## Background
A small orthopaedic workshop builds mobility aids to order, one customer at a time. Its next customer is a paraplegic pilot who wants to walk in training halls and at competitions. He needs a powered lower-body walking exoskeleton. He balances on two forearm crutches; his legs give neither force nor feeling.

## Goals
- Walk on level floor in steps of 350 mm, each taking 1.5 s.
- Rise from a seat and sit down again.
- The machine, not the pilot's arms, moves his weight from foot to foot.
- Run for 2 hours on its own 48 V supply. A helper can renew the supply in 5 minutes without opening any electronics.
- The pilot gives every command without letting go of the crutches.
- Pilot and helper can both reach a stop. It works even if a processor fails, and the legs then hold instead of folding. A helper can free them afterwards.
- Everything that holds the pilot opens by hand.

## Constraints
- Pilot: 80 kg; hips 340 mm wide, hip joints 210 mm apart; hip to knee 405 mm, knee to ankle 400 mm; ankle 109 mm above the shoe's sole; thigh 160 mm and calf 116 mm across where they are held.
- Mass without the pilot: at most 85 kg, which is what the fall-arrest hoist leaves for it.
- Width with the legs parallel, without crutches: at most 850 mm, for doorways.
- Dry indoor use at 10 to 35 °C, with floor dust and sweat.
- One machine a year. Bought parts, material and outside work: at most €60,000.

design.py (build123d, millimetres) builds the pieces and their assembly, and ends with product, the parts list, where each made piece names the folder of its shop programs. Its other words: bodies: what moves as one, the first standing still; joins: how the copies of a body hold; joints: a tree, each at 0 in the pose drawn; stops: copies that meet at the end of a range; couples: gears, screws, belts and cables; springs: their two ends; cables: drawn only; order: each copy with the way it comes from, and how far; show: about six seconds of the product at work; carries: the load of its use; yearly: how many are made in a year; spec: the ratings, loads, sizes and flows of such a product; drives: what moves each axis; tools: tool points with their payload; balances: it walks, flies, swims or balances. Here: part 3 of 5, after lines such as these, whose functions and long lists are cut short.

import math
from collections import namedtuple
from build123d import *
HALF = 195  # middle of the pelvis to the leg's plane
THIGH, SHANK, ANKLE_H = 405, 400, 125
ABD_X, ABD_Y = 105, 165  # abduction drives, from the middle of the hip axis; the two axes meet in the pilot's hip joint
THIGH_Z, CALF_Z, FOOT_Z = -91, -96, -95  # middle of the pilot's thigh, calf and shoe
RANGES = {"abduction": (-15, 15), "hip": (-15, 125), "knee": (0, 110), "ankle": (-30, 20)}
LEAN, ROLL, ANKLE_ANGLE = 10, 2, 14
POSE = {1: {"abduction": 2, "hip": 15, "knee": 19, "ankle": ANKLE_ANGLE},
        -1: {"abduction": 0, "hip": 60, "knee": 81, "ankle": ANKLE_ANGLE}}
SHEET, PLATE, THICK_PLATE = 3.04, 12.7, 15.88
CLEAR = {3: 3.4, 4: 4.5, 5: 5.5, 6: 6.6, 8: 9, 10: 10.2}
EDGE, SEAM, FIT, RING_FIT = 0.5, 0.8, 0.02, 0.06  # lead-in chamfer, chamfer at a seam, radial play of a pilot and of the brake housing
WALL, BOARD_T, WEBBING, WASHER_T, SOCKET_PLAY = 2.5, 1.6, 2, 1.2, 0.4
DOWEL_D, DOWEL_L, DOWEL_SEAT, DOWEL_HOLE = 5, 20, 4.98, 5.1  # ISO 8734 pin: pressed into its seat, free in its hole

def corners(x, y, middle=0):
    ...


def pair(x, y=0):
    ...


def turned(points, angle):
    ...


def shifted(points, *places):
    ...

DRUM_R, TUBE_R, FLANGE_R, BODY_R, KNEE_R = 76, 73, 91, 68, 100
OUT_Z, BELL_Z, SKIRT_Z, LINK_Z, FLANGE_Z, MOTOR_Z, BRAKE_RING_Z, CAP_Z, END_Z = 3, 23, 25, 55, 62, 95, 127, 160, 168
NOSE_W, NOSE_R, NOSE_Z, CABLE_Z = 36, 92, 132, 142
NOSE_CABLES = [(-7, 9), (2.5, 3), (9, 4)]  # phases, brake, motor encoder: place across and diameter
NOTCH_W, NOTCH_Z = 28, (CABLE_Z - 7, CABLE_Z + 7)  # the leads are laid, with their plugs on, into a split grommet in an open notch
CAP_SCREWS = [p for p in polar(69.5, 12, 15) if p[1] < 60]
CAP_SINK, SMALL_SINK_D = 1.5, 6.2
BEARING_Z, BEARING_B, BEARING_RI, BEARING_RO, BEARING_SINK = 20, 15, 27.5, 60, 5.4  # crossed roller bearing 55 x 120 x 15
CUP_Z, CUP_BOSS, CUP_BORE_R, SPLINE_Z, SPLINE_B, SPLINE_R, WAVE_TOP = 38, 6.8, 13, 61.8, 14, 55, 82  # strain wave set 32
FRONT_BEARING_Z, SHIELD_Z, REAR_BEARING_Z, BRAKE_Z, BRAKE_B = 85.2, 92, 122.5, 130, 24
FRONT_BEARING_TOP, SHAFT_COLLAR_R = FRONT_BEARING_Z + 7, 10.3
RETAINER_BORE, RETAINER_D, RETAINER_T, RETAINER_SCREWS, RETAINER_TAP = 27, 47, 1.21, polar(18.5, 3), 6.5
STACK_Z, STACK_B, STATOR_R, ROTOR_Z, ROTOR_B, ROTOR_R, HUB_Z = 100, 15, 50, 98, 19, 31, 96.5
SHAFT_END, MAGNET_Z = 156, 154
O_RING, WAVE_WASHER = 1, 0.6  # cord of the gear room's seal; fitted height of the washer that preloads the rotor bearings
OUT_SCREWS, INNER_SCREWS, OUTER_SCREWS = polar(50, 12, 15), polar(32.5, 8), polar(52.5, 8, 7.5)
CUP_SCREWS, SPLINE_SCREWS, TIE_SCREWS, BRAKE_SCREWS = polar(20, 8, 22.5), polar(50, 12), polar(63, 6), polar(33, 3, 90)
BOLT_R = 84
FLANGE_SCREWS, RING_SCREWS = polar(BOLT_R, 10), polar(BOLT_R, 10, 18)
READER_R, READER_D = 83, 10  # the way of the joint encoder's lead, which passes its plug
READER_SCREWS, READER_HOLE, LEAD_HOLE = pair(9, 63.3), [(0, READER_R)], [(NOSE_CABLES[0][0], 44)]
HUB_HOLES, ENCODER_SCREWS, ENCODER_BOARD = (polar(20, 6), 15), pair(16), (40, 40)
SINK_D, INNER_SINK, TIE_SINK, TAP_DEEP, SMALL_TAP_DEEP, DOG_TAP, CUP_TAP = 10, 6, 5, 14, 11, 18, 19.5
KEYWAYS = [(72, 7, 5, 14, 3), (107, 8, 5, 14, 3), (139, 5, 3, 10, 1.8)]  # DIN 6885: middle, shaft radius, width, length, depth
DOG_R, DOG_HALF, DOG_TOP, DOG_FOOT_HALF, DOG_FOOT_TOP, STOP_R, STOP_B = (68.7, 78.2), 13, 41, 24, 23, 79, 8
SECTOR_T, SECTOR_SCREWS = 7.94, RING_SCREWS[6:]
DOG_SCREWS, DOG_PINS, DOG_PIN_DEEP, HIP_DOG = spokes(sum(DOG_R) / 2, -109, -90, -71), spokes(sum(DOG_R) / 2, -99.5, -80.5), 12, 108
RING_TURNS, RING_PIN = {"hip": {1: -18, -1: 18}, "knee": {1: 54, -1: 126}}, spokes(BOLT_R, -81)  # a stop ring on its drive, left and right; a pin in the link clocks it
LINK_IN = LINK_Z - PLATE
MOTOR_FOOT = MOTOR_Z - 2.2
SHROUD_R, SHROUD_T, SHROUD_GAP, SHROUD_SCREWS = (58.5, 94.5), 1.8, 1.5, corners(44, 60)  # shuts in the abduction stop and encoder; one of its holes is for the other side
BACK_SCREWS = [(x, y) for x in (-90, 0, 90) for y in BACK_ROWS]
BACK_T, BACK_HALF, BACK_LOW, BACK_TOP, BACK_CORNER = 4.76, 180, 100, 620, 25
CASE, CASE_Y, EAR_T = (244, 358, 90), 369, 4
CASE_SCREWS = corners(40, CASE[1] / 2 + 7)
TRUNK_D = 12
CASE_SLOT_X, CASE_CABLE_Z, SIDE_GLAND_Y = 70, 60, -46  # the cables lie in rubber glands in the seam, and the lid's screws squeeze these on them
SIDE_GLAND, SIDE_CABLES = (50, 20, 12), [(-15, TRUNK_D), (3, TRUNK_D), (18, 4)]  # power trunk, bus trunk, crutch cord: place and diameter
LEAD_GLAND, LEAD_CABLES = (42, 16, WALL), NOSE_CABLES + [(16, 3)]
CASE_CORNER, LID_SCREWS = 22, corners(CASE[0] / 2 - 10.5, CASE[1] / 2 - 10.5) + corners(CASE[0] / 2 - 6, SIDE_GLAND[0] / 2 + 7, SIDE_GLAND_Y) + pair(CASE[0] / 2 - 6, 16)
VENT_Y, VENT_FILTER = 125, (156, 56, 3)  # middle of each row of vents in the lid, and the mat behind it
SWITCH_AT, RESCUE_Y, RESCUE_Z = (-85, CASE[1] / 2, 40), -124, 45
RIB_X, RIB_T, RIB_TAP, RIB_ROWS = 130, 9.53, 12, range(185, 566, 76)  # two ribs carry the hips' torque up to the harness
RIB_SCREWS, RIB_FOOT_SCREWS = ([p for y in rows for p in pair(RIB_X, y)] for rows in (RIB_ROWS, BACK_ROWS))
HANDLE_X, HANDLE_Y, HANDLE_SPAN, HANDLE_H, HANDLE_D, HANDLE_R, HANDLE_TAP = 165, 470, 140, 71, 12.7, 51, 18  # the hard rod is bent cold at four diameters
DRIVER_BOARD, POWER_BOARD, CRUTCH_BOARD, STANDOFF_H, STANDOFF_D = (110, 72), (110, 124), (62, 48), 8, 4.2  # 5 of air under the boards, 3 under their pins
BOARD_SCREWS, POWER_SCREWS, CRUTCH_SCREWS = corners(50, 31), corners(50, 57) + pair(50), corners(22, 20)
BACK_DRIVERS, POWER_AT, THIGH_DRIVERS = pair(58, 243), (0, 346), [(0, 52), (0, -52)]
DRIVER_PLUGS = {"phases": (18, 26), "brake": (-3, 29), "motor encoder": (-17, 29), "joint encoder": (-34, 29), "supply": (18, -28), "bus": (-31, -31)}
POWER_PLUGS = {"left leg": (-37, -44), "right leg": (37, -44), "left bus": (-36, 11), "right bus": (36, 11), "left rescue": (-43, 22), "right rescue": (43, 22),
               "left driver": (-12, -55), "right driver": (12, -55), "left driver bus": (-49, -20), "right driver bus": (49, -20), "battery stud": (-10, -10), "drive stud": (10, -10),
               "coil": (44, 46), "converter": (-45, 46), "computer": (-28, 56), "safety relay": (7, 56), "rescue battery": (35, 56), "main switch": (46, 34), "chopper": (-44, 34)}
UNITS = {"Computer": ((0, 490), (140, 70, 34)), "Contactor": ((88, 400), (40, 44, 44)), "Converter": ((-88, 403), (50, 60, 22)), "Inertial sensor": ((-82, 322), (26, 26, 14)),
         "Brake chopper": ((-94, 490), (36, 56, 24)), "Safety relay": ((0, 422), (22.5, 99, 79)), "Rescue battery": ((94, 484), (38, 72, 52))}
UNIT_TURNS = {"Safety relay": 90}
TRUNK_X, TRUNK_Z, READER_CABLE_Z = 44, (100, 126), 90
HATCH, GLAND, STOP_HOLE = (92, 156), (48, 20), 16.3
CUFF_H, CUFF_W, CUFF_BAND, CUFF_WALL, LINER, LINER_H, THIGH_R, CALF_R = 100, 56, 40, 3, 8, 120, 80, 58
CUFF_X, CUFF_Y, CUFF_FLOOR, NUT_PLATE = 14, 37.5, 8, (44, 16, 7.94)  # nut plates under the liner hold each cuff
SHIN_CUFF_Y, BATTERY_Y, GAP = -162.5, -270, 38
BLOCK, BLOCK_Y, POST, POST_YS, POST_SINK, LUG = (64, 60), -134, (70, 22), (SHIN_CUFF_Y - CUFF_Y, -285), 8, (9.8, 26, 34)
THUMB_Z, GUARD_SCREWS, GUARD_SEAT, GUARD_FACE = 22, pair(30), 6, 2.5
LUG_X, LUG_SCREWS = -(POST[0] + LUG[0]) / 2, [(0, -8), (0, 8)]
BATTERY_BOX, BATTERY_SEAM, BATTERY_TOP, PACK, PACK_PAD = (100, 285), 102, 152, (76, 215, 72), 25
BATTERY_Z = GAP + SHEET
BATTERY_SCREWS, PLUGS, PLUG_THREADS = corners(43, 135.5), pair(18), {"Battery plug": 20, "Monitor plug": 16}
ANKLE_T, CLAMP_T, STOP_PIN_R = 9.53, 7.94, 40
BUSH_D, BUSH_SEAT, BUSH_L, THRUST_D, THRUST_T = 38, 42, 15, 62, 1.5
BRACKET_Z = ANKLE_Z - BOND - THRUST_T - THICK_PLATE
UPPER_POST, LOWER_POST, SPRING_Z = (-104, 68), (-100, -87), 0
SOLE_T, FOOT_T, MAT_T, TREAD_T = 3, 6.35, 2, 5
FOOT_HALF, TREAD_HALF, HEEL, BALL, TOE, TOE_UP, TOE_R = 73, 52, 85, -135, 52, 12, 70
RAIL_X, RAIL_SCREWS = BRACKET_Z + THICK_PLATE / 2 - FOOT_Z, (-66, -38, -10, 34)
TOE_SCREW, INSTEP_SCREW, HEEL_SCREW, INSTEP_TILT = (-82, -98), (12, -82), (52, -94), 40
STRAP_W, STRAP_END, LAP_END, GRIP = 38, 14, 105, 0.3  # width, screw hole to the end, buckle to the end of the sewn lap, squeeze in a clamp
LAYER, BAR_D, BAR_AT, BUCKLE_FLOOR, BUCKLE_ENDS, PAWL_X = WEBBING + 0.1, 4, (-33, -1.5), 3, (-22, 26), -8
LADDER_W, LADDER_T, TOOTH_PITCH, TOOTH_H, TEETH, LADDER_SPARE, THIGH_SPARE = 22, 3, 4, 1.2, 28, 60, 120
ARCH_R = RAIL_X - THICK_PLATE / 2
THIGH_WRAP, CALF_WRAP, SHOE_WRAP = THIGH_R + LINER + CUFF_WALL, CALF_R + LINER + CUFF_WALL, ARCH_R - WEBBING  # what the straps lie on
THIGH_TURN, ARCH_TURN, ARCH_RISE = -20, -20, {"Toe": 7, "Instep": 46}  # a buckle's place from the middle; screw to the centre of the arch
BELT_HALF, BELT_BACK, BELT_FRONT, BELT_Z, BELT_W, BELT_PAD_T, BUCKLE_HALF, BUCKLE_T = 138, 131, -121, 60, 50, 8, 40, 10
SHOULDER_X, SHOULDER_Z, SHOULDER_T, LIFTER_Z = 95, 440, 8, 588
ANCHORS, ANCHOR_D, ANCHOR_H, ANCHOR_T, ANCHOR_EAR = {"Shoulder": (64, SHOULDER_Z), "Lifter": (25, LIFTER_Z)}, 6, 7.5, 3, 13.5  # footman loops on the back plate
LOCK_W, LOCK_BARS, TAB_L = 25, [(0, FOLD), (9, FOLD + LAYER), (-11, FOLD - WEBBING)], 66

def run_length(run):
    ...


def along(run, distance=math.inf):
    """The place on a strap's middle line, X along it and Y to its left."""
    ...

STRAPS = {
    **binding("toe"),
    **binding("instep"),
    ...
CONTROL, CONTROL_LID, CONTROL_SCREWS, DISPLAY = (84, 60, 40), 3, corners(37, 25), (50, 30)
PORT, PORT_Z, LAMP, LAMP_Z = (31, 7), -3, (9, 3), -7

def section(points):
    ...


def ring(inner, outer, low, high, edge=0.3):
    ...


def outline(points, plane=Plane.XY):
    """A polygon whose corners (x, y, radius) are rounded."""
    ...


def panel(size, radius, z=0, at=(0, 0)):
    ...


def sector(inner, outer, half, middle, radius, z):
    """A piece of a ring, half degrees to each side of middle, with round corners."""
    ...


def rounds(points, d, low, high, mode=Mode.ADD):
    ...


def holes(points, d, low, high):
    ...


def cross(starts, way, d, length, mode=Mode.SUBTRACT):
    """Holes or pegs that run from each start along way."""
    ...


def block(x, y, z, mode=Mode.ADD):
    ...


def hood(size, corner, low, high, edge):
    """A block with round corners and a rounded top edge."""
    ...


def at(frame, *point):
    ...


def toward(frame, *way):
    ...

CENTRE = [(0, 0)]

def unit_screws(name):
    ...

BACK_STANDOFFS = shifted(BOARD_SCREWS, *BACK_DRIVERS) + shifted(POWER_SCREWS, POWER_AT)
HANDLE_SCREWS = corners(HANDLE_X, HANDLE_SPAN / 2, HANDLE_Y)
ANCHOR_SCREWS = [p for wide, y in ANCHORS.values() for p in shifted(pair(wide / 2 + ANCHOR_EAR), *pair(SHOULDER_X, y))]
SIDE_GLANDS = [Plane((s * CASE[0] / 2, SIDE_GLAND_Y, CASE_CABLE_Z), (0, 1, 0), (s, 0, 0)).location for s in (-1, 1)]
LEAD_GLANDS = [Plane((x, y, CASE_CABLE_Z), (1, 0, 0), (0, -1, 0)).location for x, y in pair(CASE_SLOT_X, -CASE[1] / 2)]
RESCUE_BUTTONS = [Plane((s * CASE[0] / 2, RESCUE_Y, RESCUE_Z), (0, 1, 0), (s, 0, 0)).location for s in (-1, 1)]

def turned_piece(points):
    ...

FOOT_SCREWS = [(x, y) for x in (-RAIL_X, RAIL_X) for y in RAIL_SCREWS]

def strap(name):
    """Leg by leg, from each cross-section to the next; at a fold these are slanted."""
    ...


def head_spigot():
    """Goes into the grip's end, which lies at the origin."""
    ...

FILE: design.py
def make_control_lid():
    with BuildPart() as lid:
        extrude(panel([v + 2 for v in CONTROL], 4), CONTROL_LID)
        extrude(panel([v - 8 for v in DISPLAY], 1), CONTROL_LID, mode=Mode.SUBTRACT)
        holes(CONTROL_SCREWS, 2.5, 0, CONTROL_LID)
        holes(CONTROL_SCREWS, 4.8, BOARD_T, CONTROL_LID)
    return lid.part


HEAD, HEAD_CORNER, HEAD_Z, HEAD_ROOF, GRIP_STOP = (32, 42), 5, (-36, 16), 11, (0, -24)  # the left grip's head, in which a stop button stands upright
HEAD_AT, HEAD_SCREWS = (0, -HEAD[1] / 2), corners(HEAD[0] / 2 - HEAD_CORNER, HEAD[1] / 2 - HEAD_CORNER)


def make_button_head():
    """Hollow and open below, so that the leads go on after the button is screwed in."""
    low, top = HEAD_Z
    with BuildPart() as head:
        extrude(panel(HEAD, HEAD_CORNER, low, HEAD_AT), top - low)
        chamfer(head.edges().group_by(Axis.Z)[-1], 2)
        extrude(panel([v - 2 * WALL for v in HEAD], HEAD_CORNER - WALL, low, HEAD_AT), top - HEAD_ROOF - low, mode=Mode.SUBTRACT)
        rounds(shifted(HEAD_SCREWS, HEAD_AT), 7, low, top - HEAD_ROOF + 1)
        holes(shifted(HEAD_SCREWS, HEAD_AT), 1.7, low, low + 8)
        head_spigot()
        holes([GRIP_STOP], 16, top - HEAD_ROOF, top)  # tapped M16 x 1
    return head.part


def make_head_cover():
    with BuildPart() as cover:
        extrude(panel(HEAD, HEAD_CORNER), CONTROL_LID)
        chamfer(cover.edges().group_by(Axis.Z)[-1], 1)
        holes(HEAD_SCREWS, 2.5, 0, CONTROL_LID)
        holes(HEAD_SCREWS, 4.8, BOARD_T, CONTROL_LID)
    return cover.part


# ---------------------------------------------------------------- bought parts
def make_output_bearing_outer():
    with BuildPart() as race:
        revolve(ring(43, BEARING_RO, BEARING_Z, BEARING_Z + BEARING_B, 0.6), Axis.Z)
        holes(OUTER_SCREWS, CLEAR[5], BEARING_Z, BEARING_Z + BEARING_B)
        holes(OUTER_SCREWS, 9.5, BEARING_Z, BEARING_Z + BEARING_SINK)
    return race.part


def make_output_bearing_inner():
    with BuildPart() as race:
        revolve(ring(BEARING_RI, 42.95, BEARING_Z, BEARING_Z + BEARING_B, 0.6), Axis.Z)
        holes(INNER_SCREWS, 5, BEARING_Z, BEARING_Z + BEARING_B)
    return race.part


def make_circular_spline():
    with BuildPart() as spline:
        revolve(ring(40.7, SPLINE_R, SPLINE_Z, SPLINE_Z + SPLINE_B, 0.8), Axis.Z)
        holes(SPLINE_SCREWS, CLEAR[5], SPLINE_Z, SPLINE_Z + SPLINE_B)
    return spline.part


def make_flexspline():
    top = SPLINE_Z + SPLINE_B
    with BuildPart() as cup:
        revolve(section([(CUP_BORE_R, CUP_Z, EDGE), (26, CUP_Z), (26, CUP_Z + 0.5), (36.5, CUP_Z + 0.5), (39.9, CUP_Z + 4), (39.9, SPLINE_Z - 1), (40.4, SPLINE_Z), (40.4, top), (38.9, top),
                         (38.9, CUP_Z + 4.4), (36, CUP_Z + 1.5), (26, CUP_Z + 1.5), (26, CUP_Z + CUP_BOSS), (CUP_BORE_R, CUP_Z + CUP_BOSS)]), Axis.Z)
        holes(CUP_SCREWS, CLEAR[8], CUP_Z, CUP_Z + CUP_BOSS)
    return cup.part


def make_wave_generator():
    top = SPLINE_Z + SPLINE_B - 0.3
    with BuildPart() as plug:
        revolve(section([(7, SPLINE_Z), (38.6, SPLINE_Z, EDGE), (38.6, top), (35.6, top), (35.6, top - 3), (31, top - 3), (31, top), (15.7, top), (15.7, WAVE_TOP), (7, WAVE_TOP, 0.4)]), Axis.Z)
        block((-2.5, 2.5), (0, 9.3), (SPLINE_Z, WAVE_TOP), Mode.SUBTRACT)
    return plug.part


def make_stator():
    with BuildPart() as stator:
        revolve(ring(37.5, STATOR_R, STACK_Z, STACK_Z + STACK_B), Axis.Z)
        with Locations((0, 0, STACK_Z + STACK_B / 2)):
            with PolarLocations(43, 24, 12):
                Box(8.4, 9, STACK_B + 12)  # coils
    return stator.part


def make_rotor():
    with BuildPart() as rotor:
        revolve(ring(ROTOR_R, 36.9, ROTOR_Z, ROTOR_Z + ROTOR_B), Axis.Z)
    return rotor.part


def make_brake_body():
    with BuildPart() as body:
        revolve(ring(9.5, 38, BRAKE_Z, BRAKE_Z + BRAKE_B), Axis.Z)
        holes(CENTRE, 80, BRAKE_Z + 3, BRAKE_Z + 8)
        rounds(BRAKE_SCREWS, 7, BRAKE_Z + 3, BRAKE_Z + 8)
        holes(BRAKE_SCREWS, 4.3, BRAKE_Z, BRAKE_Z + BRAKE_B)
    return body.part


def make_brake_disc():
    with BuildPart() as disc:
        rounds(CENTRE, 57, BRAKE_Z + 3, BRAKE_Z + 8)
        rounds(CENTRE, 18, BRAKE_Z + 3, BRAKE_Z + 15)
        holes(CENTRE, 10, BRAKE_Z, BRAKE_Z + 15)
        block((-1.5, 1.5), (0, 6.4), (BRAKE_Z, BRAKE_Z + 15), Mode.SUBTRACT)
    return disc.part


def make_encoder_reader():
    with BuildPart() as reader:
        extrude(sector(58.4, BODY_R - 0.2, 14, 90, 1, 5), BEARING_Z - 5)
        holes(READER_SCREWS, CLEAR[3], 5, BEARING_Z)
        holes(READER_SCREWS, 6, 5, BEARING_Z - 10)
    return reader.part


def make_ring(bore, outside, thick, edge=0.3):
    with BuildPart() as piece:
        revolve(ring(bore / 2, outside / 2, 0, thick, edge), Axis.Z)
    return piece.part


def make_grommet(bore, hole, length):
    return turned_piece([(bore / 2, -length), (hole / 2 + 0.1, -length, 0.3), (hole / 2 + 0.1, 0), (hole / 2 + 0.4, 0), (hole / 2 + 0.4, 1.5), (bore / 2, 1.5)])


def make_nose_grommet():
    """Squeezed in the brake housing's notch; its two lips straddle the wall."""
    low, high = NOTCH_Z
    with BuildPart() as grommet:
        block((-NOTCH_W / 2 - 0.2, NOTCH_W / 2 + 0.2), (TUBE_R - 2, NOSE_R), (low, high + 0.4))
        block((-NOTCH_W / 2 - 2, NOTCH_W / 2 + 2), (TUBE_R - 4, TUBE_R - 2), (low - 2, high))
        block((-NOTCH_W / 2, NOTCH_W / 2), (DRUM_R, NOSE_R), (NOSE_Z, low))
        for x, d in NOSE_CABLES:
            cross([(x, NOSE_R, CABLE_Z)], (0, -1, 0), d, 30)
    return grommet.part


def make_pin(d, length):
    return turned_piece([(0, 0), (d / 2, 0, 0.8), (d / 2, length, 0.8), (0, length)])


def make_o_ring(radius):
    with BuildPart() as seal:
        Torus(radius, O_RING / 2)
    return seal.part


def make_sleeve(bore, outside, low, high):
    with BuildPart() as sleeve:
        rounds(CENTRE, outside, low, high)
        if bore:
            holes(CENTRE, bore, low, high)
    return sleeve.part


def make_key(wide, long):
    with BuildPart() as key:
        with BuildSketch(Plane((0, 0, 0), x_dir=(0, 0, 1), z_dir=(0, 1, 0))):
            SlotOverall(long, wide)
        extrude(amount=wide)
    return key.part


def make_screw(name):
    """By its standard's name, such as ISO4762 M5x20."""
    kind, size = name.split()
    d, length = map(float, size.lstrip("M").split("x"))
    r, tip = d / 2, min(0.12 * d, 0.6)
    if kind == "ISO4762":
        head, key = {3: (5.5, 2.5), 4: (7, 3), 5: (8.5, 4), 6: (10, 5), 8: (13, 6)}[d]
        top, shape = d, [(r, 0), (head / 2, 0), (head / 2, d, 0.08 * d)]
    elif kind == "ISO7380":
        head, key = {3: (5.7, 2), 4: (7.6, 2.5), 5: (9.5, 3), 6: (10.5, 4), 10: (17.5, 6)}[d]
        top, shape = 0.55 * d, [(r, 0), (head / 2, 0), (head / 2, 0.08 * d), (0.45 * head, 0.22 * d), (0.22 * head, 0.55 * d)]
    elif kind == "ISO10642":
        top, key, shape = 0, 0.6 * d, [(r, -0.62 * d), (1.12 * d, 0)]
    else:
        top, key, tip, shape = 0.83 * d, 0, 0.4 * d, [(r, 0), (0.95 * d, 0), (0.95 * d, 0.48 * d), (0.64 * d, 0.83 * d)]
    with BuildPart() as screw:
        revolve(section([(0, -length), (r, -length, tip), *shape, (0, top)]), Axis.Z)
        with BuildSketch(Plane.XY.offset(top)):
            if key:
                RegularPolygon(key / 2, 6, major_radius=False)
            else:
                Rectangle(d, 0.25 * d)
                Rectangle(0.25 * d, d)
        extrude(amount=-0.4 * d, mode=Mode.SUBTRACT)
    return screw.part


def make_nut(d, flats, high, collar_top=0):
    with BuildPart() as nut:
        with BuildSketch():
            RegularPolygon(flats / 2, 6, major_radius=False)
        extrude(amount=high)
        if collar_top:
            rounds(CENTRE, 0.9 * flats, high, collar_top)
        holes(CENTRE, d, 0, max(high, collar_top))
    return nut.part


def make_thumb_screw():
    return turned_piece([(0, -20), (2.5, -20, EDGE), (2.5, 0), (5, 0), (5, 7.5), (10, 7.5, EDGE), (10, 11.5, EDGE), (0, 11.5)])


def make_shoulder_screw():
    with BuildPart() as screw:
        revolve(section([(0, -9.5), (2.5, -9.5, EDGE), (2.5, -2.4), (1.93, -2.4), (1.93, 0), (3, 0), (3, 10), (5, 10), (5, 14.5, EDGE), (0, 14.5)]), Axis.Z)
        with BuildSketch(Plane.XY.offset(14.5)):
            RegularPolygon(1.5, 6, major_radius=False)
        extrude(amount=-2.4, mode=Mode.SUBTRACT)
    return screw.part


SPRING_L = math.dist(UPPER_POST, turned([LOWER_POST], -ANKLE_ANGLE)[0])


def make_ankle_spring():
    coils = [p for k in range(int((SPRING_L - 16) / 2.5)) for p in ((8.4, 8 + 2.5 * k), (9, 9.25 + 2.5 * k))]
    with BuildPart() as spring:
        revolve(section([(0, 5.5), (3, 5.5), *coils, (8.4, SPRING_L - 8), (3, SPRING_L - 5.5), (0, SPRING_L - 5.5)]), Axis.Z)
        for z in (0.2, SPRING_L - 0.2):  # loops
            cross([(0, -1, z)], (0, 1, 0), 13.4, 2, Mode.ADD)
            cross([(0, -1, z)], (0, 1, 0), 9.4, 2)
    return spring.part


def make_slab(size, radius=2):
    with BuildPart() as slab:
        extrude(panel(size, radius), size[2])
    return slab.part


def make_unit(size):
    """A cased unit with a screw lug at each end."""
    with BuildPart() as unit:
        add(hood(size, 3, 0, size[2], 1.5))
        extrude(panel((min(size[0], 22) - 2, size[1] + 24), 4), EAR_T)
        holes([(0, j * (size[1] / 2 + 6)) for j in (-1, 1)], CLEAR[4], 0, EAR_T)
    return unit.part


def make_angled_plug(d):
    """On a panel socket with a thread of that diameter."""
    r = d / 2
    with BuildPart() as plug:
        revolve(section([(0, -9), (r, -9), (r, 0), (r + 4, 0), (r + 4, 10), (r + 2, 10), (r + 2, r + 26, 3), (0, r + 26)]), Axis.Z)
        cross([(0, 0, 23)], (0, 1, 0), d - 1, 42, Mode.ADD)
    return plug.part


def make_stop_button():
    return turned_piece([(0, -34), (7.5, -34), (7.5, -12), (8, -12), (8, 0), (10, 0), (10, 5), (7, 5), (7, 13), (15, 13), (15, 27, 4), (0, 27)])


def make_push_button():
    return turned_piece([(0, -16), (6, -16), (6, 0), (8.5, 0), (8.5, 2, EDGE), (5, 2), (5, 3.5, EDGE), (0, 3.5)])


def make_main_switch():
    return turned_piece([(0, -30), (8, -30), (8, 0), (9.5, 0), (9.5, 2, EDGE), (0, 2)])


def make_rescue_button():
    """It lies deep in a collar, so that only a finger presses it."""
    return turned_piece([(0, -30), (8, -30), (8, 0), (11, 0), (11, 9, EDGE), (9, 9), (9, 3), (0, 3)])


def make_gland(size, cables):
    """Higher than its seat, which squeezes it on the cables; its two lips take their pull into the wall."""
    wide, high, deep = size
    with BuildPart() as gland:
        extrude(panel((wide, high + 0.8), 4), -deep)
        for z in (0, -deep - 2):
            extrude(panel((wide + 4, high + 4), 6, z), 2)
        for x, d in cables:
            holes([(x, 0)], d, -deep - 2, 2)
    return gland.part


def make_blank_grommet():
    """Its lips hold it in a trunk slot of the driver box."""
    with BuildPart() as grommet:
        for z, high, more in ((0, 2, 4), (-WALL, WALL, 0.4), (-WALL - 2, 2, 1.6)):
            with BuildSketch(Plane.XY.offset(z)):
                SlotOverall(GLAND[0] + more, GLAND[1] + more)
            extrude(amount=high)
    return grommet.part


def make_trunk_grommet():
    with BuildPart() as grommet:
        add(make_blank_grommet())
        for (x, _), d in zip(pair((TRUNK_Z[1] - TRUNK_Z[0]) / 2) + CENTRE, (TRUNK_D, TRUNK_D, 3)):
            cross([(x, -3, -10)], (0, 0.3, 1), d, 20)
    return grommet.part


def make_trigger():
    return turned_piece([(0, -11), (5, -11, EDGE), (5, 0), (7, 0), (7, 5, 2), (0, 5)])


def make_thumb_stick():
    return turned_piece([(0, -17), (8, -17, EDGE), (8, 0), (11, 0), (11, 2), (4, 6), (4, 9), (13, 9, 1), (13, 15, 2), (9, 15), (7, 14), (0, 14)])


def make_port_cover():
    """Shuts the way to the programming socket."""
    with BuildPart() as cover:
        extrude(panel([v + 3 for v in PORT], 1.5), 1)
        extrude(panel([v + 0.3 for v in PORT], 1), -WALL - 1)
    return cover.part


def buckle_frame(wide, cheek):
    """A floor and two cheeks for a strap of that width, and the eye that takes the sewn loop."""
    half, eye = wide / 2 + 0.5, STRAP_W / 2 + 0.5
    with BuildPart() as frame:
        extrude(outline(cheek, Plane.XZ), half + 3.5, both=True)
        block((-40, 40), (-half, half), (BUCKLE_FLOOR, 20), Mode.SUBTRACT)
        extrude(outline([(-37, -4.5, 2), (-31, -4.5, 2), (-25, 0, 0), (-18, 0, 0), (-18, BUCKLE_FLOOR, 0), (-37, BUCKLE_FLOOR, 3)], Plane.XZ), eye + 3, both=True)
        block((-40, -26), (-eye, eye), (-10, 10), Mode.SUBTRACT)
        cross([(BAR_AT[0], -eye, BAR_AT[1])], (0, 1, 0), BAR_D, 2 * eye, Mode.ADD)
    return frame.part


def make_ratchet_buckle():
    """Its pawl stands behind a tooth of the ladder; lever and release are drawn shut."""
    (back, mouth), root = BUCKLE_ENDS, BUCKLE_FLOOR + LADDER_T
    with BuildPart() as buckle:
        add(buckle_frame(LADDER_W, [(back, 0, 0), (mouth, 0, 0), (mouth, 12, 3), (2, 15, 10), (back, 12, 4)]))
        extrude(outline([(-20, 9, 0), (PAWL_X, 9, 0), (PAWL_X, root, 0), (PAWL_X + 0.8, root, 0), (PAWL_X + 5, 9, 0), (28, 9, 0), (30, 14, 2), (-20, 14, 3)], Plane.XZ), LADDER_W / 2 + 1, both=True)
        rounds([(16, 0)], 20, 12, 16.5)  # lever
        rounds([(-8, 0)], 22, 12, 18)  # release
        block((-17, 1), (-1.5, 1.5), (17, 19.5))
        cross([(-14, -16, 9.5), (12, -16, 11)], (0, 1, 0), 3, 32, Mode.ADD)
    return buckle.part


def make_cam_buckle():
    """Its sprung cam pinches the webbing on the floor; drawn shut."""
    (back, mouth), cam = BUCKLE_ENDS, 10
    with BuildPart() as buckle:
        add(buckle_frame(STRAP_W, [(back, 0, 0), (mouth, 0, 0), (mouth, 6, 2), (PAWL_X, 17, 8), (back, 10, 3)]))
        cross([(PAWL_X, -STRAP_W / 2 - 1, BUCKLE_FLOOR + WEBBING - GRIP + cam / 2)], (0, 1, 0), cam, STRAP_W + 2, Mode.ADD)
        extrude(outline([(PAWL_X, 11, 0), (18, 11, 1), (18, 14, 1), (PAWL_X, 14, 0)], Plane.XZ), STRAP_W / 2, both=True)  # thumb lever
    return buckle.part


def make_ladder(name):
    run = STRAPS[name].run
    with BuildPart() as tongue:
        add(strap(name))
        with BuildSketch():
            with Locations(*[along(run, run_length(run) - TOOTH_PITCH * k) for k in range(2, TEETH + 2)]):
                Polygon((0, 0), (0, -LADDER_T / 2 - TOOTH_H), (3.5, 0.2 - LADDER_T / 2), align=None)
        extrude(amount=LADDER_W / 2 - 2, both=True)
    return tongue.part


def make_anchor(wide):
    half = wide / 2 + 1 + ANCHOR_D / 2
    with BuildPart() as loop:
        for place in pair(wide / 2 + ANCHOR_EAR - 3.5):
            extrude(panel((18, 12), 5, 0, place), ANCHOR_T)
            extrude(panel((ANCHOR_D, ANCHOR_D + 1), 2, 0, (math.copysign(half, place[0]), 0)), ANCHOR_H + ANCHOR_D / 2 + 0.5)
        cross([(-half, 0, ANCHOR_H)], (1, 0, 0), ANCHOR_D, 2 * half, Mode.ADD)
        holes(pair(wide / 2 + ANCHOR_EAR), CLEAR[5], 0, ANCHOR_T)
    return loop.part


def make_side_buckle(long, wide, bars):
    with BuildPart() as buckle:
        extrude(panel((long - 20, wide + 8), 2), BUCKLE_T)
        chamfer(buckle.edges().group_by(Axis.Z)[-1], 1)
        block((12 - long / 2, long / 2 - 12), (-wide / 2 - 2, wide / 2 + 2), (1.6, BUCKLE_T - 1.6), Mode.SUBTRACT)
        holes([(0, j * (wide / 2 + 5)) for j in (-1, 1)], long / 3, 0, BUCKLE_T)
        for y in (-wide / 2, 0, wide / 2):  # prongs
            block((11 - long / 2, long / 6), (y - 1.5, y + 1.5), (2, BUCKLE_T - 2))
        reach = bars[-1][0] + BAR_D / 2 + 1
        with BuildSketch():  # an eye at each end
            RectangleRounded(2 * reach, wide + 7, 2)
            Rectangle(long - 23, wide + 8, mode=Mode.SUBTRACT)
            with Locations(*pair(long - 10)):
                Rectangle(long + 3, wide + 1, mode=Mode.SUBTRACT)
        extrude(amount=7)
        cross([(i * x, -wide / 2 - 1, z - WEBBING / 2) for x, z in bars for i in (-1, 1)], (0, 1, 0), BAR_D, wide + 2, Mode.ADD)
    return buckle.part


def make_ladder_lock():
    half = LOCK_W / 2 + 0.5
    with BuildPart() as lock:
        for z in (half, -half - 3):  # cheeks
            extrude(outline([(-16, -WEBBING / 2, 1), (16, -WEBBING / 2, 2), (20, 8, 1), (2, 8, 10), (-16, 4.5, 1)], Plane.XY.offset(z)), 3)
        rounds(LOCK_BARS, BAR_D - 0.1, -half, half)
    return lock.part


# ---------------------------------------------------------------- where each copy sits, in the order of assembly
SIDES = {1: "left", -1: "right"}
OUT, IN, FLIP = (0, 0, 1), (0, 0, -1), Rot(0, 180, 0)
PLACES, BODIES, JOINS, JOINTS, COUPLES, DRIVES, STOPS, SPRINGS, CABLES, ORDER = {}, {"pelvis": []}, [], [], [], [], [], [], [], []


def leg_frames(pelvis, s, pose):
    """Hip bracket, thigh, shank and foot, the bracket at the hip flexion joint and the others each at its upper joint, Y up and Z outward."""
    hip = pelvis * Pos(s * ABD_X, 0) * Rot(0, -s * pose["abduction"], 0) * Plane((s * (HALF - ABD_X), 0, 0), (0, s, 0), (s, 0, 0)).location
    thigh = hip * Rot(0, 0, -s * pose["hip"])
    shank = thigh * Pos(0, -THIGH) * Rot(0, 0, s * pose["knee"])
    return hip, thigh, shank, shank * Pos(0, -SHANK) * Rot(0, 0, -s * pose["ankle"])


TILT = Rot(0, ROLL, 0) * Rot(LEAN, 0, 0)
STANCE = leg_frames(TILT, 1, POSE[1])[3]
PELVIS = Pos(0, 0, -min(at(STANCE, x, -ANKLE_H, FOOT_Z + z)[2] for x in (HEEL, BALL) for z in (-FOOT_HALF, FOOT_HALF))) * TILT
REAR = PELVIS * Plane((0, ABD_Y, 0), (-1, 0, 0), (0, 1, 0)).location  # Y up, Z to the rear
BACK = REAR * Pos(0, 0, LINK_Z + BACK_T)


def on(points, z, turn=Location()):
    return [Pos(x, y, z) * turn for x, y in points]


def place(name, body, frame, spots=(Location(),)):
    before = len(PLACES.setdefault(name, []))
    PLACES[name] += [frame * spot for spot in spots]
    names = [f"{name}-{k + 1}" for k in range(before, len(PLACES[name]))]
    BODIES.setdefault(body, []).extend(names)
    return names


def bring(steps, names, frame, way, travel=60):
    steps.append({"put": names, "in_place": way} if isinstance(way, str) else {"put": names, "from": toward(frame, *way), "travel": travel})


def fit(steps, name, body, frame, spots=(Location(),), way=OUT, travel=60, **joined):
    """Places copies, brings them in from way, and joins each, such as glue=copies."""
    names = place(name, body, frame, spots)
    bring(steps, names, frame, way, travel)
    JOINS.extend([a, b, how] for how, others in joined.items() for a in names for b in others)
    return names


def fit_group(steps, name, aside, frame, way=OUT, travel=120):
    steps.append({"group": name, "steps": aside})
    bring(steps, ["@" + name], frame, way, travel)


def fit_unit(steps, parts, frame, way):
    """The fixed and the moving part of a bought unit, together."""
    names = [place(name, body, frame)[0] for name, body in parts]
    bring(steps, names, frame, way, 80)
    return names

def build_drive(steps, joint, case, output, frame, driven, sense, cap, housed_on_parent=True):
    """A joint drive: frame is its housing's place, driven its output's; sense is the joint's direction about the housing's Z."""
    side, kind = joint.split()
    rotor, bench, core, shield, motor, lid = joint + " rotor", [], [], [], [], []
    fit(bench, "Gear housing", case, frame)
    bring(bench, place("Output bearing outer ring", case, frame) + place("Output bearing inner ring", output, driven), frame, IN)
    fit(bench, "Screw M5x20", case, frame, on(OUTER_SCREWS, BEARING_Z + BEARING_SINK, FLIP), IN)
    flange = fit(bench, "Output flange", output, driven, way=IN)
    fit(bench, "Screw M5x25", output, driven, on(INNER_SCREWS, OUT_Z + INNER_SINK, FLIP), IN)
    fit(bench, "Encoder ring", output, driven, on(CENTRE, 4), IN, glue=flange)
    fit(bench, "Encoder reader", case, frame, way=IN)
    fit(bench, "Screw M3x16", case, frame, on(READER_SCREWS, BEARING_Z - 10, FLIP), IN)
    cup = fit(bench, "Flexspline", output, driven)
    fit(bench, "Cup washer", output, driven, on(CENTRE, CUP_Z + CUP_BOSS))
    fit(bench, "Screw M8x25", output, driven, on(CUP_SCREWS, CUP_Z + CUP_BOSS + SHEET))
    fit(bench, "Circular spline", case, frame)
    fit(bench, "Screw M5x25", case, frame, on(SPLINE_SCREWS, SPLINE_Z + SPLINE_B))
    fit(bench, "Housing seal", case, frame, on(CENTRE, FLANGE_Z + 0.4 * O_RING))

    shaft = fit(core, "Motor shaft", rotor, frame)
    keys = [Pos(0, r - deep, z) for z, r, _, _, deep in KEYWAYS]
    fit(core, "Key 5x14", rotor, frame, keys[1:2], (0, 1, 0))
    hub = fit(core, "Rotor hub", rotor, frame, travel=70, press=shaft)
    magnets = fit(core, "Motor rotor", rotor, frame, travel=70, glue=hub)
    seat = fit(shield, "Bearing shield", case, frame)
    front = fit_unit(shield, [("Front bearing outer ring", case), ("Front bearing inner ring", rotor)], frame * Pos(0, 0, FRONT_BEARING_Z), OUT)
    fit(shield, "Bearing retainer", case, frame, on(CENTRE, FRONT_BEARING_TOP))
    fit(shield, "Button screw M3x6", case, frame, on(RETAINER_SCREWS, FRONT_BEARING_TOP + RETAINER_T))
    rear = fit_unit(core, [("Rear bearing outer ring", case), ("Rear bearing inner ring", rotor)], frame * Pos(0, 0, REAR_BEARING_Z), OUT)
    JOINS.extend([inner, shaft[0], "press"] for _, inner in (front, rear))
    JOINS.append([seat[0], front[0], "press"])
    fit_group(core, joint + " shield", shield, frame, IN, 60)
    fit(core, "Bearing spacer", rotor, frame, way=IN)
    fit(core, "Key 5x14", rotor, frame, keys[:1], (0, 1, 0))
    core[-1] = {"put": core[-1]["put"], "path": [[8 * v for v in toward(frame, 0, 1, 0)], [30 * v for v in toward(frame, *IN)]]}
    wave = fit(core, "Wave generator", rotor, frame, way=IN)
    fit(core, "Large washer M5", rotor, frame, on(CENTRE, SPLINE_Z, FLIP), IN)
    fit(core, "Button screw M5x10", rotor, frame, on(CENTRE, SPLINE_Z - WASHER_T, FLIP), IN)
    fit_group(bench, joint + " shaft", core, frame)
    fit(bench, "Tie seal", case, frame, on(TIE_SCREWS, (SHIELD_Z + MOTOR_FOOT) / 2))
    fit(bench, "Wave washer", case, frame, on(CENTRE, REAR_BEARING_Z + 6))

    housing = fit(motor, "Motor housing", case, frame)
    stator = fit(motor, "Motor stator", case, frame, way=IN, glue=housing)
    fit_group(bench, joint + " motor", motor, frame)
    fit(bench, "Screw M5x70", case, frame, on(TIE_SCREWS, BRAKE_Z - TIE_SINK), travel=110)
    fit(bench, "Key 3x10", rotor, frame, keys[2:], (0, 1, 0), 100)
    fit_unit(bench, [("Brake", case), ("Brake disc", rotor)], frame, OUT)
    fit(bench, "Screw M4x30", case, frame, on(BRAKE_SCREWS, BRAKE_Z + BRAKE_B))
    fit(bench, "Encoder magnet", rotor, frame, on(CENTRE, MAGNET_Z), glue=shaft)
    fit(bench, "Brake housing", case, frame)
    fit(bench, "Nose grommet", case, frame)
    fit(lid, cap, case, frame)
    fit(lid, "Encoder board", case, frame, on(CENTRE, CAP_Z + BOARD_T, FLIP), IN, 100)
    fit(lid, "Tapping screw 2.2x6.5", case, frame, on(ENCODER_SCREWS, CAP_Z, FLIP), IN, 100)
    fit_group(bench, joint + " cap", lid, frame)
    fit(bench, "Screw M3x45", case, frame, on(CAP_SCREWS, END_Z - CAP_SINK))
    fit_group(steps, joint + " drive", bench, frame, travel=200)

    now = POSE[1 if side == "left" else -1][kind]
    parent, child = (case, output) if housed_on_parent else (output, case)
    axis = {"type": "hinge", "at": at(frame, 0, 0, BEARING_Z + BEARING_B / 2), "axis": toward(frame, 0, 0, sense)}
    JOINTS.append({"name": joint, "on": parent, "moves": child, **axis, "range": [v - now for v in RANGES[kind]]})
    JOINTS.append({"name": rotor, "on": case, "moves": rotor, **axis, "at": at(frame, 0, 0, STACK_Z)})
    COUPLES.append({"follows": rotor, "drive": joint, "ratio": -100 if housed_on_parent else 100, "between": wave + cup, "unit": True})
    DRIVES.append({"joint": joint, "by": stator + magnets, "rated": 137, "peak": 333, "speed": 162, "brake": True})


def fit_grommets(steps, body, frame, far_plate, far_face):
    """They line both ends of the way of the joint encoder's cable through the flange of the drive that was fitted last."""
    grommet = place("Flange grommet", body, frame, on(READER_HOLE, FLANGE_Z))
    steps.append({"put": grommet, "path": [[far * v for v in toward(frame, *way)] for far, way in ((10, OUT), (40, NORTH), (130, OUT))]})
    JOINS.append([*grommet, f"Gear housing-{len(PLACES['Gear housing'])}", "press"])
    fit(steps, "Flange grommet", body, frame, on(READER_HOLE, far_face, FLIP), IN, press=far_plate)


def fit_dog(steps, body, frame, screw, seat):
    """The stop dog with its dowels, screwed on from behind the plate."""
    bench = []
    dog = fit(bench, "Stop dog", body, frame)
    fit(bench, "Dowel pin", body, frame, on(DOG_PINS, OUT_Z - DOWEL_L / 2), IN, press=dog)
    fit_group(steps, dog[0].lower(), bench, frame)
    fit(steps, screw, body, frame, on(DOG_SCREWS, seat, FLIP), IN)


def build_stop(steps, kind, s, case, frame, link):
    """The stop ring of a hip or knee on its pin, and the screws that hold ring and drive on the thigh link."""
    fit(steps, "Dowel pin", case, frame, on(RING_PIN, LINK_IN - STOP_B), IN, press=link)
    stop = fit(steps, kind.title() + " stop ring", case, frame * Rot(0, 0, RING_TURNS[kind][s]), way=IN)
    fit(steps, "Screw M5x30", case, frame, on(FLANGE_SCREWS, FLANGE_Z), travel=150)
    fit_grommets(steps, case, frame, stop, LINK_IN - STOP_B)


def fit_board(steps, name, body, frame, screws=BOARD_SCREWS):
    """A board on its clinched standoffs; frame lies STANDOFF_H below the board."""
    fit(steps, name, body, frame, on(CENTRE, STANDOFF_H))
    fit(steps, "Button screw M3x6", body, frame, on(screws, STANDOFF_H + BOARD_T))
    return frame * Pos(0, 0, STANDOFF_H + BOARD_T)


def fit_cuff(steps, kind, body, frame, reach):
    """frame: the leg's middle, X toward the link."""
    bench = []
    half = fit(bench, kind + " cuff", body, frame)
    fit(bench, "Nut plate", body, frame * Plane.YZ.location, on([(0, -CUFF_Y), (0, CUFF_Y)], reach - CUFF_FLOOR - NUT_PLATE[2]), IN, 120)
    fit_group(steps, f"{body} cuff", bench, frame, (-1, 0, 0))
    return half


def fit_strap(steps, name, body, frame, **joined):
    """frame: the one in which the strap's way is laid out."""
    return fit(steps, name, body, frame, [STRAPS[name.lower()].start], "threaded", **joined)


def buckle_seat(r, turn, rise=0):
    return [Pos(0, rise) * Rot(0, 0, turn) * Pos(0, r) * Rot(-90, 0, 0)]


def fit_cuff_strap(steps, kind, body, frame, s, half):
    """The buckle is in front: the thigh's tightens outward, the shin's inward."""
    inward, middle = (1 if kind == "Thigh" else -1), frame * Pos(CUFF_WALL, 0)
    front = middle * Plane((0, 0, 0), (-inward, 0, 0), (0, 0, inward * s)).location
    liner = fit_strap(steps, kind + " liner", body, frame, glue=half)
    if kind == "Thigh":
        fit_strap(steps, "Liner binding", body, frame, glue=liner)
        buckle = fit(steps, "Cam buckle", body, front, buckle_seat(THIGH_WRAP, THIGH_TURN), NORTH)
        fit_strap(steps, "Thigh strap" if s > 0 else "Long thigh strap", body, front, glue=half, tie=buckle)
    else:
        buckle = fit(steps, "Ratchet buckle", body, front, buckle_seat(CALF_WRAP, 0), NORTH)
        band = fit_strap(steps, "Shin strap", body, front, glue=half, tie=buckle)
        fit_strap(steps, "Shin ladder", body, front, sew=band, snap=buckle)


def cable(d, *points, finish="black rubber"):
    """Each point: body, frame, place and direction in that frame."""
    CABLES.append({"d": d, "finish": finish, "through": [[body, at(frame, *p), toward(frame, *way)] for body, frame, p, way in points]})


NORTH, SOUTH = (0, 1, 0), (0, -1, 0)


def wire_drive(body, frame, board, way=lambda x: [], reader_way=()):
    """Phases, brake and both encoders, to the driver board."""
    (px, _), (bx, _), (ex, _) = NOSE_CABLES
    inside = {"phases": [((px, LEAD_HOLE[0][1], STACK_Z + STACK_B + 6), OUT), ((px, 68, CABLE_Z), NORTH)],
              "brake": [((bx, 38, CABLE_Z), NORTH)],
              "motor encoder": [((ex, 18, CAP_Z - 2), NORTH), ((ex, 36, CAP_Z - 2), NORTH), ((ex, 68, CABLE_Z), NORTH)]}
    for (x, d), (name, points) in zip(NOSE_CABLES, inside.items()):
        cable(d, *[(body, frame, *p) for p in points], (body, frame, (x, NOSE_R + 5, CABLE_Z), NORTH), *way(x),
              (body, board, (*DRIVER_PLUGS[name], 24), IN), (body, board, (*DRIVER_PLUGS[name], 0), IN))
    cable(3, (body, frame, (0, BODY_R, 12), NORTH), (body, frame, (0, READER_R, 28), OUT), (body, frame, (0, READER_R, 70), OUT), *reader_way,
          (body, board, (*DRIVER_PLUGS["joint encoder"], 0), IN))


def through_gland(s, k):
    """The way of a trunk or cord out of the back case."""
    gland = BACK * Pos(0, CASE_Y) * SIDE_GLANDS[s < 0]
    return [("pelvis", gland, (SIDE_CABLES[k][0], 0, z), OUT) for z in (-SIDE_GLAND[2] - 2, 2)]


def build_pelvis():
    plate = fit(ORDER, "Pelvis plate", "pelvis", REAR, on(CENTRE, LINK_IN))
    for s, side in SIDES.items():
        frame = REAR * Pos(-s * ABD_X, 0)
        lever, arm = frame * Rot(0, 0, -s * POSE[s]["abduction"]), []
        driven = lever * Rot(0, 0, 15)
        build_drive(ORDER, f"{side} abduction", "pelvis", f"{side} hip bracket", frame, driven, -s, "Drive cap")
        fit(ORDER, "Abduction stop", "pelvis", frame, either_way(-s, LINK_IN - SECTOR_T, SECTOR_T), SOUTH)
        fit(ORDER, "Screw M5x20", "pelvis", frame, on([(-s * x, y) for x, y in SECTOR_SCREWS], LINK_IN - SECTOR_T, FLIP), IN)
        fit(ORDER, "Screw M5x20", "pelvis", frame, on(FLANGE_SCREWS, FLANGE_Z), travel=140)
        fit_grommets(ORDER, "pelvis", frame, plate, LINK_IN)
        fit(arm, "Hip rear plate", f"{side} hip bracket", lever, either_way(-s, OUT_Z - THICK_PLATE, THICK_PLATE))
        fit_dog(arm, f"{side} hip bracket", lever, "Screw M5x30", OUT_Z - THICK_PLATE)
        fit(arm, "Abduction shroud", f"{side} hip bracket", lever)
        fit(arm, "Button screw M4x10", f"{side} hip bracket", lever, on([(-s * x, y) for x, y in SHROUD_SCREWS[:3]], OUT_Z + SHROUD_T))
        fit_group(ORDER, f"{side} rear plate", arm, lever, IN, 90)
        fit(ORDER, "Screw M5x25", f"{side} hip bracket", driven, on(OUT_SCREWS, OUT_Z - THICK_PLATE, FLIP), IN)


def build_back():
    bench, floor = [], BACK * Pos(0, 0, -BACK_T)
    plate = fit(bench, "Back plate", "pelvis", floor)
    fit(bench, "Standoff M3x10", "pelvis", floor, on(BACK_STANDOFFS, 0), IN, press=plate)
    fit(bench, "Thermal pad", "pelvis", BACK, on(BACK_DRIVERS, 0), glue=plate)
    raised = floor * Pos(0, 0, 2)
    drivers = [fit_board(bench, "Driver board", "pelvis", raised * Pos(*p) * Rot(0, 0, 180)) for p in BACK_DRIVERS]
    power = fit_board(bench, "Power board", "pelvis", raised * Pos(*POWER_AT), POWER_SCREWS)
    for name, (p, _) in UNITS.items():
        fit(bench, name, "pelvis", BACK, on([p], 0, Rot(0, 0, UNIT_TURNS.get(name, 0))), travel=100)
        fit(bench, "Button screw M4x8", "pelvis", BACK, on(unit_screws(name), EAR_T), travel=100)
    fit(bench, "Back rib", "pelvis", BACK, [Plane((x - RIB_T / 2, 0, 0), (0, 1, 0), (1, 0, 0)).location for x, _ in pair(RIB_X)])
    fit(bench, "Countersunk screw M5x12", "pelvis", floor, on(RIB_SCREWS, 0, FLIP), IN)
    for name, (_, y) in ANCHORS.items():
        fit(bench, name + " anchor", "pelvis", floor, on(pair(SHOULDER_X, y), 0, FLIP), IN)
    fit(bench, "Button screw M5x16", "pelvis", BACK, on(ANCHOR_SCREWS, 0))
    fit(bench, "Lock nut M5", "pelvis", floor, on(ANCHOR_SCREWS, -ANCHOR_T, FLIP), IN)
    fit(bench, "Helper handle", "pelvis", BACK, on(pair(HANDLE_X, HANDLE_Y), 0))
    fit(bench, "Countersunk screw M5x20", "pelvis", floor, on(HANDLE_SCREWS, 0, FLIP), IN)
    for s in SIDES:
        fit(bench, "Corner guard", "pelvis", floor * Pos(s * BACK_HALF, BACK_TOP) * Rot(0, 0, 45 * (1 - s)), way=(1, 1, 0), glue=plate)
    fit_group(ORDER, "back unit", bench, BACK, travel=140)
    fit(ORDER, "Screw M6x16", "pelvis", BACK, on(BACK_SCREWS, 0), travel=140)
    fit(ORDER, "Countersunk screw M5x30", "pelvis", REAR, on(RIB_FOOT_SCREWS, LINK_IN, FLIP), IN)
    case = BACK * Pos(0, CASE_Y)
    walls = fit(ORDER, "Back case", "pelvis", case, travel=140)
    fit(ORDER, "Upper back case", "pelvis", case, travel=140, glue=walls)
    fit(ORDER, "Button screw M4x8", "pelvis", case, on(CASE_SCREWS, EAR_T), travel=140)
    switch = case * Pos(*SWITCH_AT) * Rot(-90, 0, 0)
    for name, seat in [("Main switch", switch)] + [("Rescue button", case * spot) for spot in RESCUE_BUTTONS]:
        fit(ORDER, name, "pelvis", seat, travel=120)
        nut = place("Panel nut M16", "pelvis", seat, on(CENTRE, -WALL, FLIP))
        ORDER.append({"put": nut, "path": [[32 * v for v in toward(seat, *IN)], [100 * v for v in toward(case, *OUT)]]})
    fit(ORDER, "Side gland", "pelvis", case, SIDE_GLANDS, press=walls)
    fit(ORDER, "Lead gland", "pelvis", case, LEAD_GLANDS, press=walls)
    for half, y in (("Back lid", -VENT_Y), ("Upper back lid", VENT_Y)):
        lid = []
        cover = fit(lid, half, "pelvis", case)
        fit(lid, "Vent filter", "pelvis", case, on([(0, y)], CASE[2] - WALL - VENT_FILTER[2]), IN, glue=cover)
        fit_group(ORDER, half.lower(), lid, case, travel=100)
    fit(ORDER, "Tapping screw 3.5x13", "pelvis", case, on(LID_SCREWS, CASE_CABLE_Z + 3), travel=100)
    cable(4, ("pelvis", switch, (0, 0, -30), IN), ("pelvis", BACK, (0, 480, 76), (1, -0.3, 0)), ("pelvis", BACK, (66, 430, 76), SOUTH), ("pelvis", power, (*POWER_PLUGS["main switch"], 0), IN))

    def hop(d, start, end, high, x=None):
        """From one socket over to another, inside the case; x leads it past the safety relay."""
        a, b = Vector(start), Vector(end)
        over = ((a.X + b.X) / 2, (a.Y + b.Y) / 2, high), (b.X - a.X, b.Y - a.Y, 0)
        cable(d, ("pelvis", BACK, a, OUT), ("pelvis", BACK, *(((x, UNITS["Safety relay"][0][1], high), NORTH) if x else over)), ("pelvis", BACK, b, IN))

    def socket(name):
        return at(BACK.inverse() * power, *POWER_PLUGS[name])

    def top(name, x=0, y=0):
        (u, v), size = UNITS[name]
        return u + x, v + y, size[2]

    hop(6, socket("battery stud"), top("Contactor", -8, -8), 76)
    hop(6, socket("drive stud"), top("Contactor", 8, -14), 66)
    hop(4, socket("coil"), top("Contactor", -14, 12), 60)
    hop(5, socket("converter"), top("Converter", 0, -10), 44)
    hop(5, socket("chopper"), top("Brake chopper", 0, -20), 64, -86)
    hop(5, socket("computer"), top("Computer", -60, -10), 56, -72)
    hop(3, socket("rescue battery"), top("Rescue battery", 0, -24), 70, 72)
    hop(3, top("Computer", -62, 10), top("Inertial sensor"), 74, -98)
    cable(6, ("pelvis", BACK, socket("safety relay"), OUT), ("pelvis", BACK, Vector(socket("safety relay")) + (0, -12, 36), OUT),
          ("pelvis", BACK, Vector(top("Safety relay", POWER_PLUGS["safety relay"][0], -UNITS["Safety relay"][1][0] / 2)) - (0, 0, 12), NORTH))
    for (s, side), driver, button, gland in zip(SIDES.items(), drivers, RESCUE_BUTTONS, LEAD_GLANDS):
        hop(5, socket(side + " driver"), at(BACK.inverse() * driver, *DRIVER_PLUGS["supply"]), 34)
        hop(4, socket(side + " driver bus"), at(BACK.inverse() * driver, *DRIVER_PLUGS["bus"]), 44)
        cable(4, ("pelvis", case * button, (0, 0, -30), IN), ("pelvis", BACK, (-s * 66, 310, 36), NORTH), ("pelvis", BACK, socket(side + " rescue"), IN))
        frame = REAR * Pos(-s * ABD_X, 0)
        wire_drive("pelvis", frame, driver, lambda x: [("pelvis", case * gland, (x, 0, z), IN) for z in (2, -WALL - 2)],
                   [("pelvis", frame, (0, BOLT_R + 20, 90), NORTH), *[("pelvis", case * gland, (LEAD_CABLES[-1][0], 0, z), IN) for z in (2, -WALL - 2)]])
    return power


def either_way(s, z, thick):
    """A flat piece serves both legs: where s is negative it is turned over."""
    return [Pos(0, 0, z) if s > 0 else Pos(0, 0, z + thick) * FLIP]


def build_foot(steps, s, body, foot):
    bench = []
    ground = foot * Plane((0, -ANKLE_H, FOOT_Z), (0, 0, s), (0, 1, 0)).location
    bracket = fit(bench, "Foot bracket", body, foot, either_way(s, BRACKET_Z, THICK_PLATE))
    fit(bench, "Ankle bush", body, foot, on(CENTRE, BRACKET_Z + (THICK_PLATE - BUSH_L) / 2), IN, press=bracket)
    pin = fit(bench, "Stop pin", body, foot, on([(0, STOP_PIN_R)], BRACKET_Z + 1), press=bracket)
    post = [(s * LOWER_POST[0], LOWER_POST[1])]
    fit(bench, "Lower spring post", body, foot, on(post, 0))
    plate = fit(bench, "Foot plate", body, ground, way=IN)
    fit(bench, "Binding rail", body, foot, either_way(s, BRACKET_Z - 2 * RAIL_X, THICK_PLATE), NORTH, 180)
    fit(bench, "Countersunk screw M5x20", body, ground, on(FOOT_SCREWS, SOLE_T, FLIP), IN)
    fit(bench, "Sole", body, ground, way=IN, glue=plate)
    mat = fit(bench, "Pressure mat", body, ground, travel=180, glue=plate)
    fit(bench, "Tread", body, ground, travel=180, glue=mat)
    fit_group(steps, body, bench, foot, IN)
    return pin


def fit_bindings(steps, s, body, foot):
    """Toe and instep: webbing with the buckle on the inner rail, a toothed ladder on the bracket."""
    for name, (x, y), tilt in (("Toe", TOE_SCREW, 0), ("Instep", INSTEP_SCREW, INSTEP_TILT), ("Heel", HEEL_SCREW, -90)):
        arch = foot * Pos(s * x, y, FOOT_Z) * Rot(0, 0, s * tilt) * Rot(0, -90, 0)  # X outward, Y over the shoe
        buckle = fit(steps, "Ratchet buckle", body, arch, buckle_seat(SHOE_WRAP, ARCH_TURN, ARCH_RISE[name]), NORTH) if name in ARCH_RISE else []
        fit_strap(steps, name + " strap", body, arch, tie=buckle)
        if buckle:
            fit_strap(steps, name + " ladder", body, arch, snap=buckle)
        for i, under in ((1, LADDER_T if buckle else WEBBING), (-1, WEBBING)):
            for part, seat in (("Large washer M5", 0), ("Button screw M5x12", WASHER_T)):
                copy = place(part, body, arch, [Pos(i * (ARCH_R - under - seat), 0) * Rot(0, -90 * i, 0)])
                steps.append({"put": copy, "path": [[30 * v for v in toward(arch, -i, 0, 0)], [160 * v for v in toward(arch, 0, 0, -s if tilt >= 0 else s)]]})


def build_battery(steps, s, body, shank):
    frame, bench, lid = shank * Pos(0, BATTERY_Y), [], []
    turn = Rot(0, 0, 90 * (1 - s))
    lugs = [(s * LUG_X, y - BATTERY_Y) for y in POST_YS]
    base = fit(bench, "Battery base", body, frame, either_way(s, GAP, SHEET))
    fit(bench, "Battery lug", body, frame, on(lugs, 0, Plane.YZ.offset(-LUG[0] / 2).location), IN)
    fit(bench, "Button screw M4x10", body, frame, on(shifted(LUG_SCREWS, *lugs), BATTERY_Z))
    fit(bench, "Battery tray", body, frame)
    fit(bench, "Tapping screw 3.5x13", body, frame, on(BATTERY_SCREWS, GAP, FLIP), IN)
    pads = [(0, -72), (0, 72)]
    fit(bench, "Battery pad", body, frame, on(pads, BATTERY_Z), travel=80, glue=base)
    pack_z = (BATTERY_Z + BATTERY_TOP - WALL - PACK[2]) / 2
    fit(bench, "Battery pack", body, frame, on(CENTRE, pack_z), travel=80)
    cover = fit(lid, "Battery lid", body, frame * turn)
    fit(lid, "Battery pad", body, frame, on(pads, BATTERY_TOP - WALL - PACK_PAD), IN, glue=cover)
    for (x, y), (name, d) in zip(PLUGS, PLUG_THREADS.items()):
        fit(lid, name, body, frame, on([(s * x, y)], BATTERY_TOP))
        fit(lid, f"Panel nut M{d}", body, frame, on([(s * x, y)], BATTERY_TOP - WALL, FLIP), IN)
    fit_group(bench, body + " battery lid", lid, frame)
    fit(bench, "Tapping screw 3.5x13", body, frame, on(BATTERY_SCREWS, BATTERY_SEAM + 3), travel=100)
    steps.append({"group": body + " battery", "steps": bench})
    steps.append({"put": [f"@{body} battery"], "path": [[far * v for v in toward(frame, *way)] for far, way in ((18, NORTH), (200, OUT))]})
    fit(steps, "Thumb screw", body, frame, [Pos(x - s * LUG[0] / 2, y, THUMB_Z) * turn * Rot(0, -90, 0) for x, y in lugs], (-s, 0, 0))
    for x, y in PLUGS:
        cable(6, (body, frame, (x, y - 36, pack_z + PACK[2]), (0, 1, 0.6)), (body, frame, (x, y - 7, BATTERY_TOP - 8), (0, 1, 0.2)))
    return frame
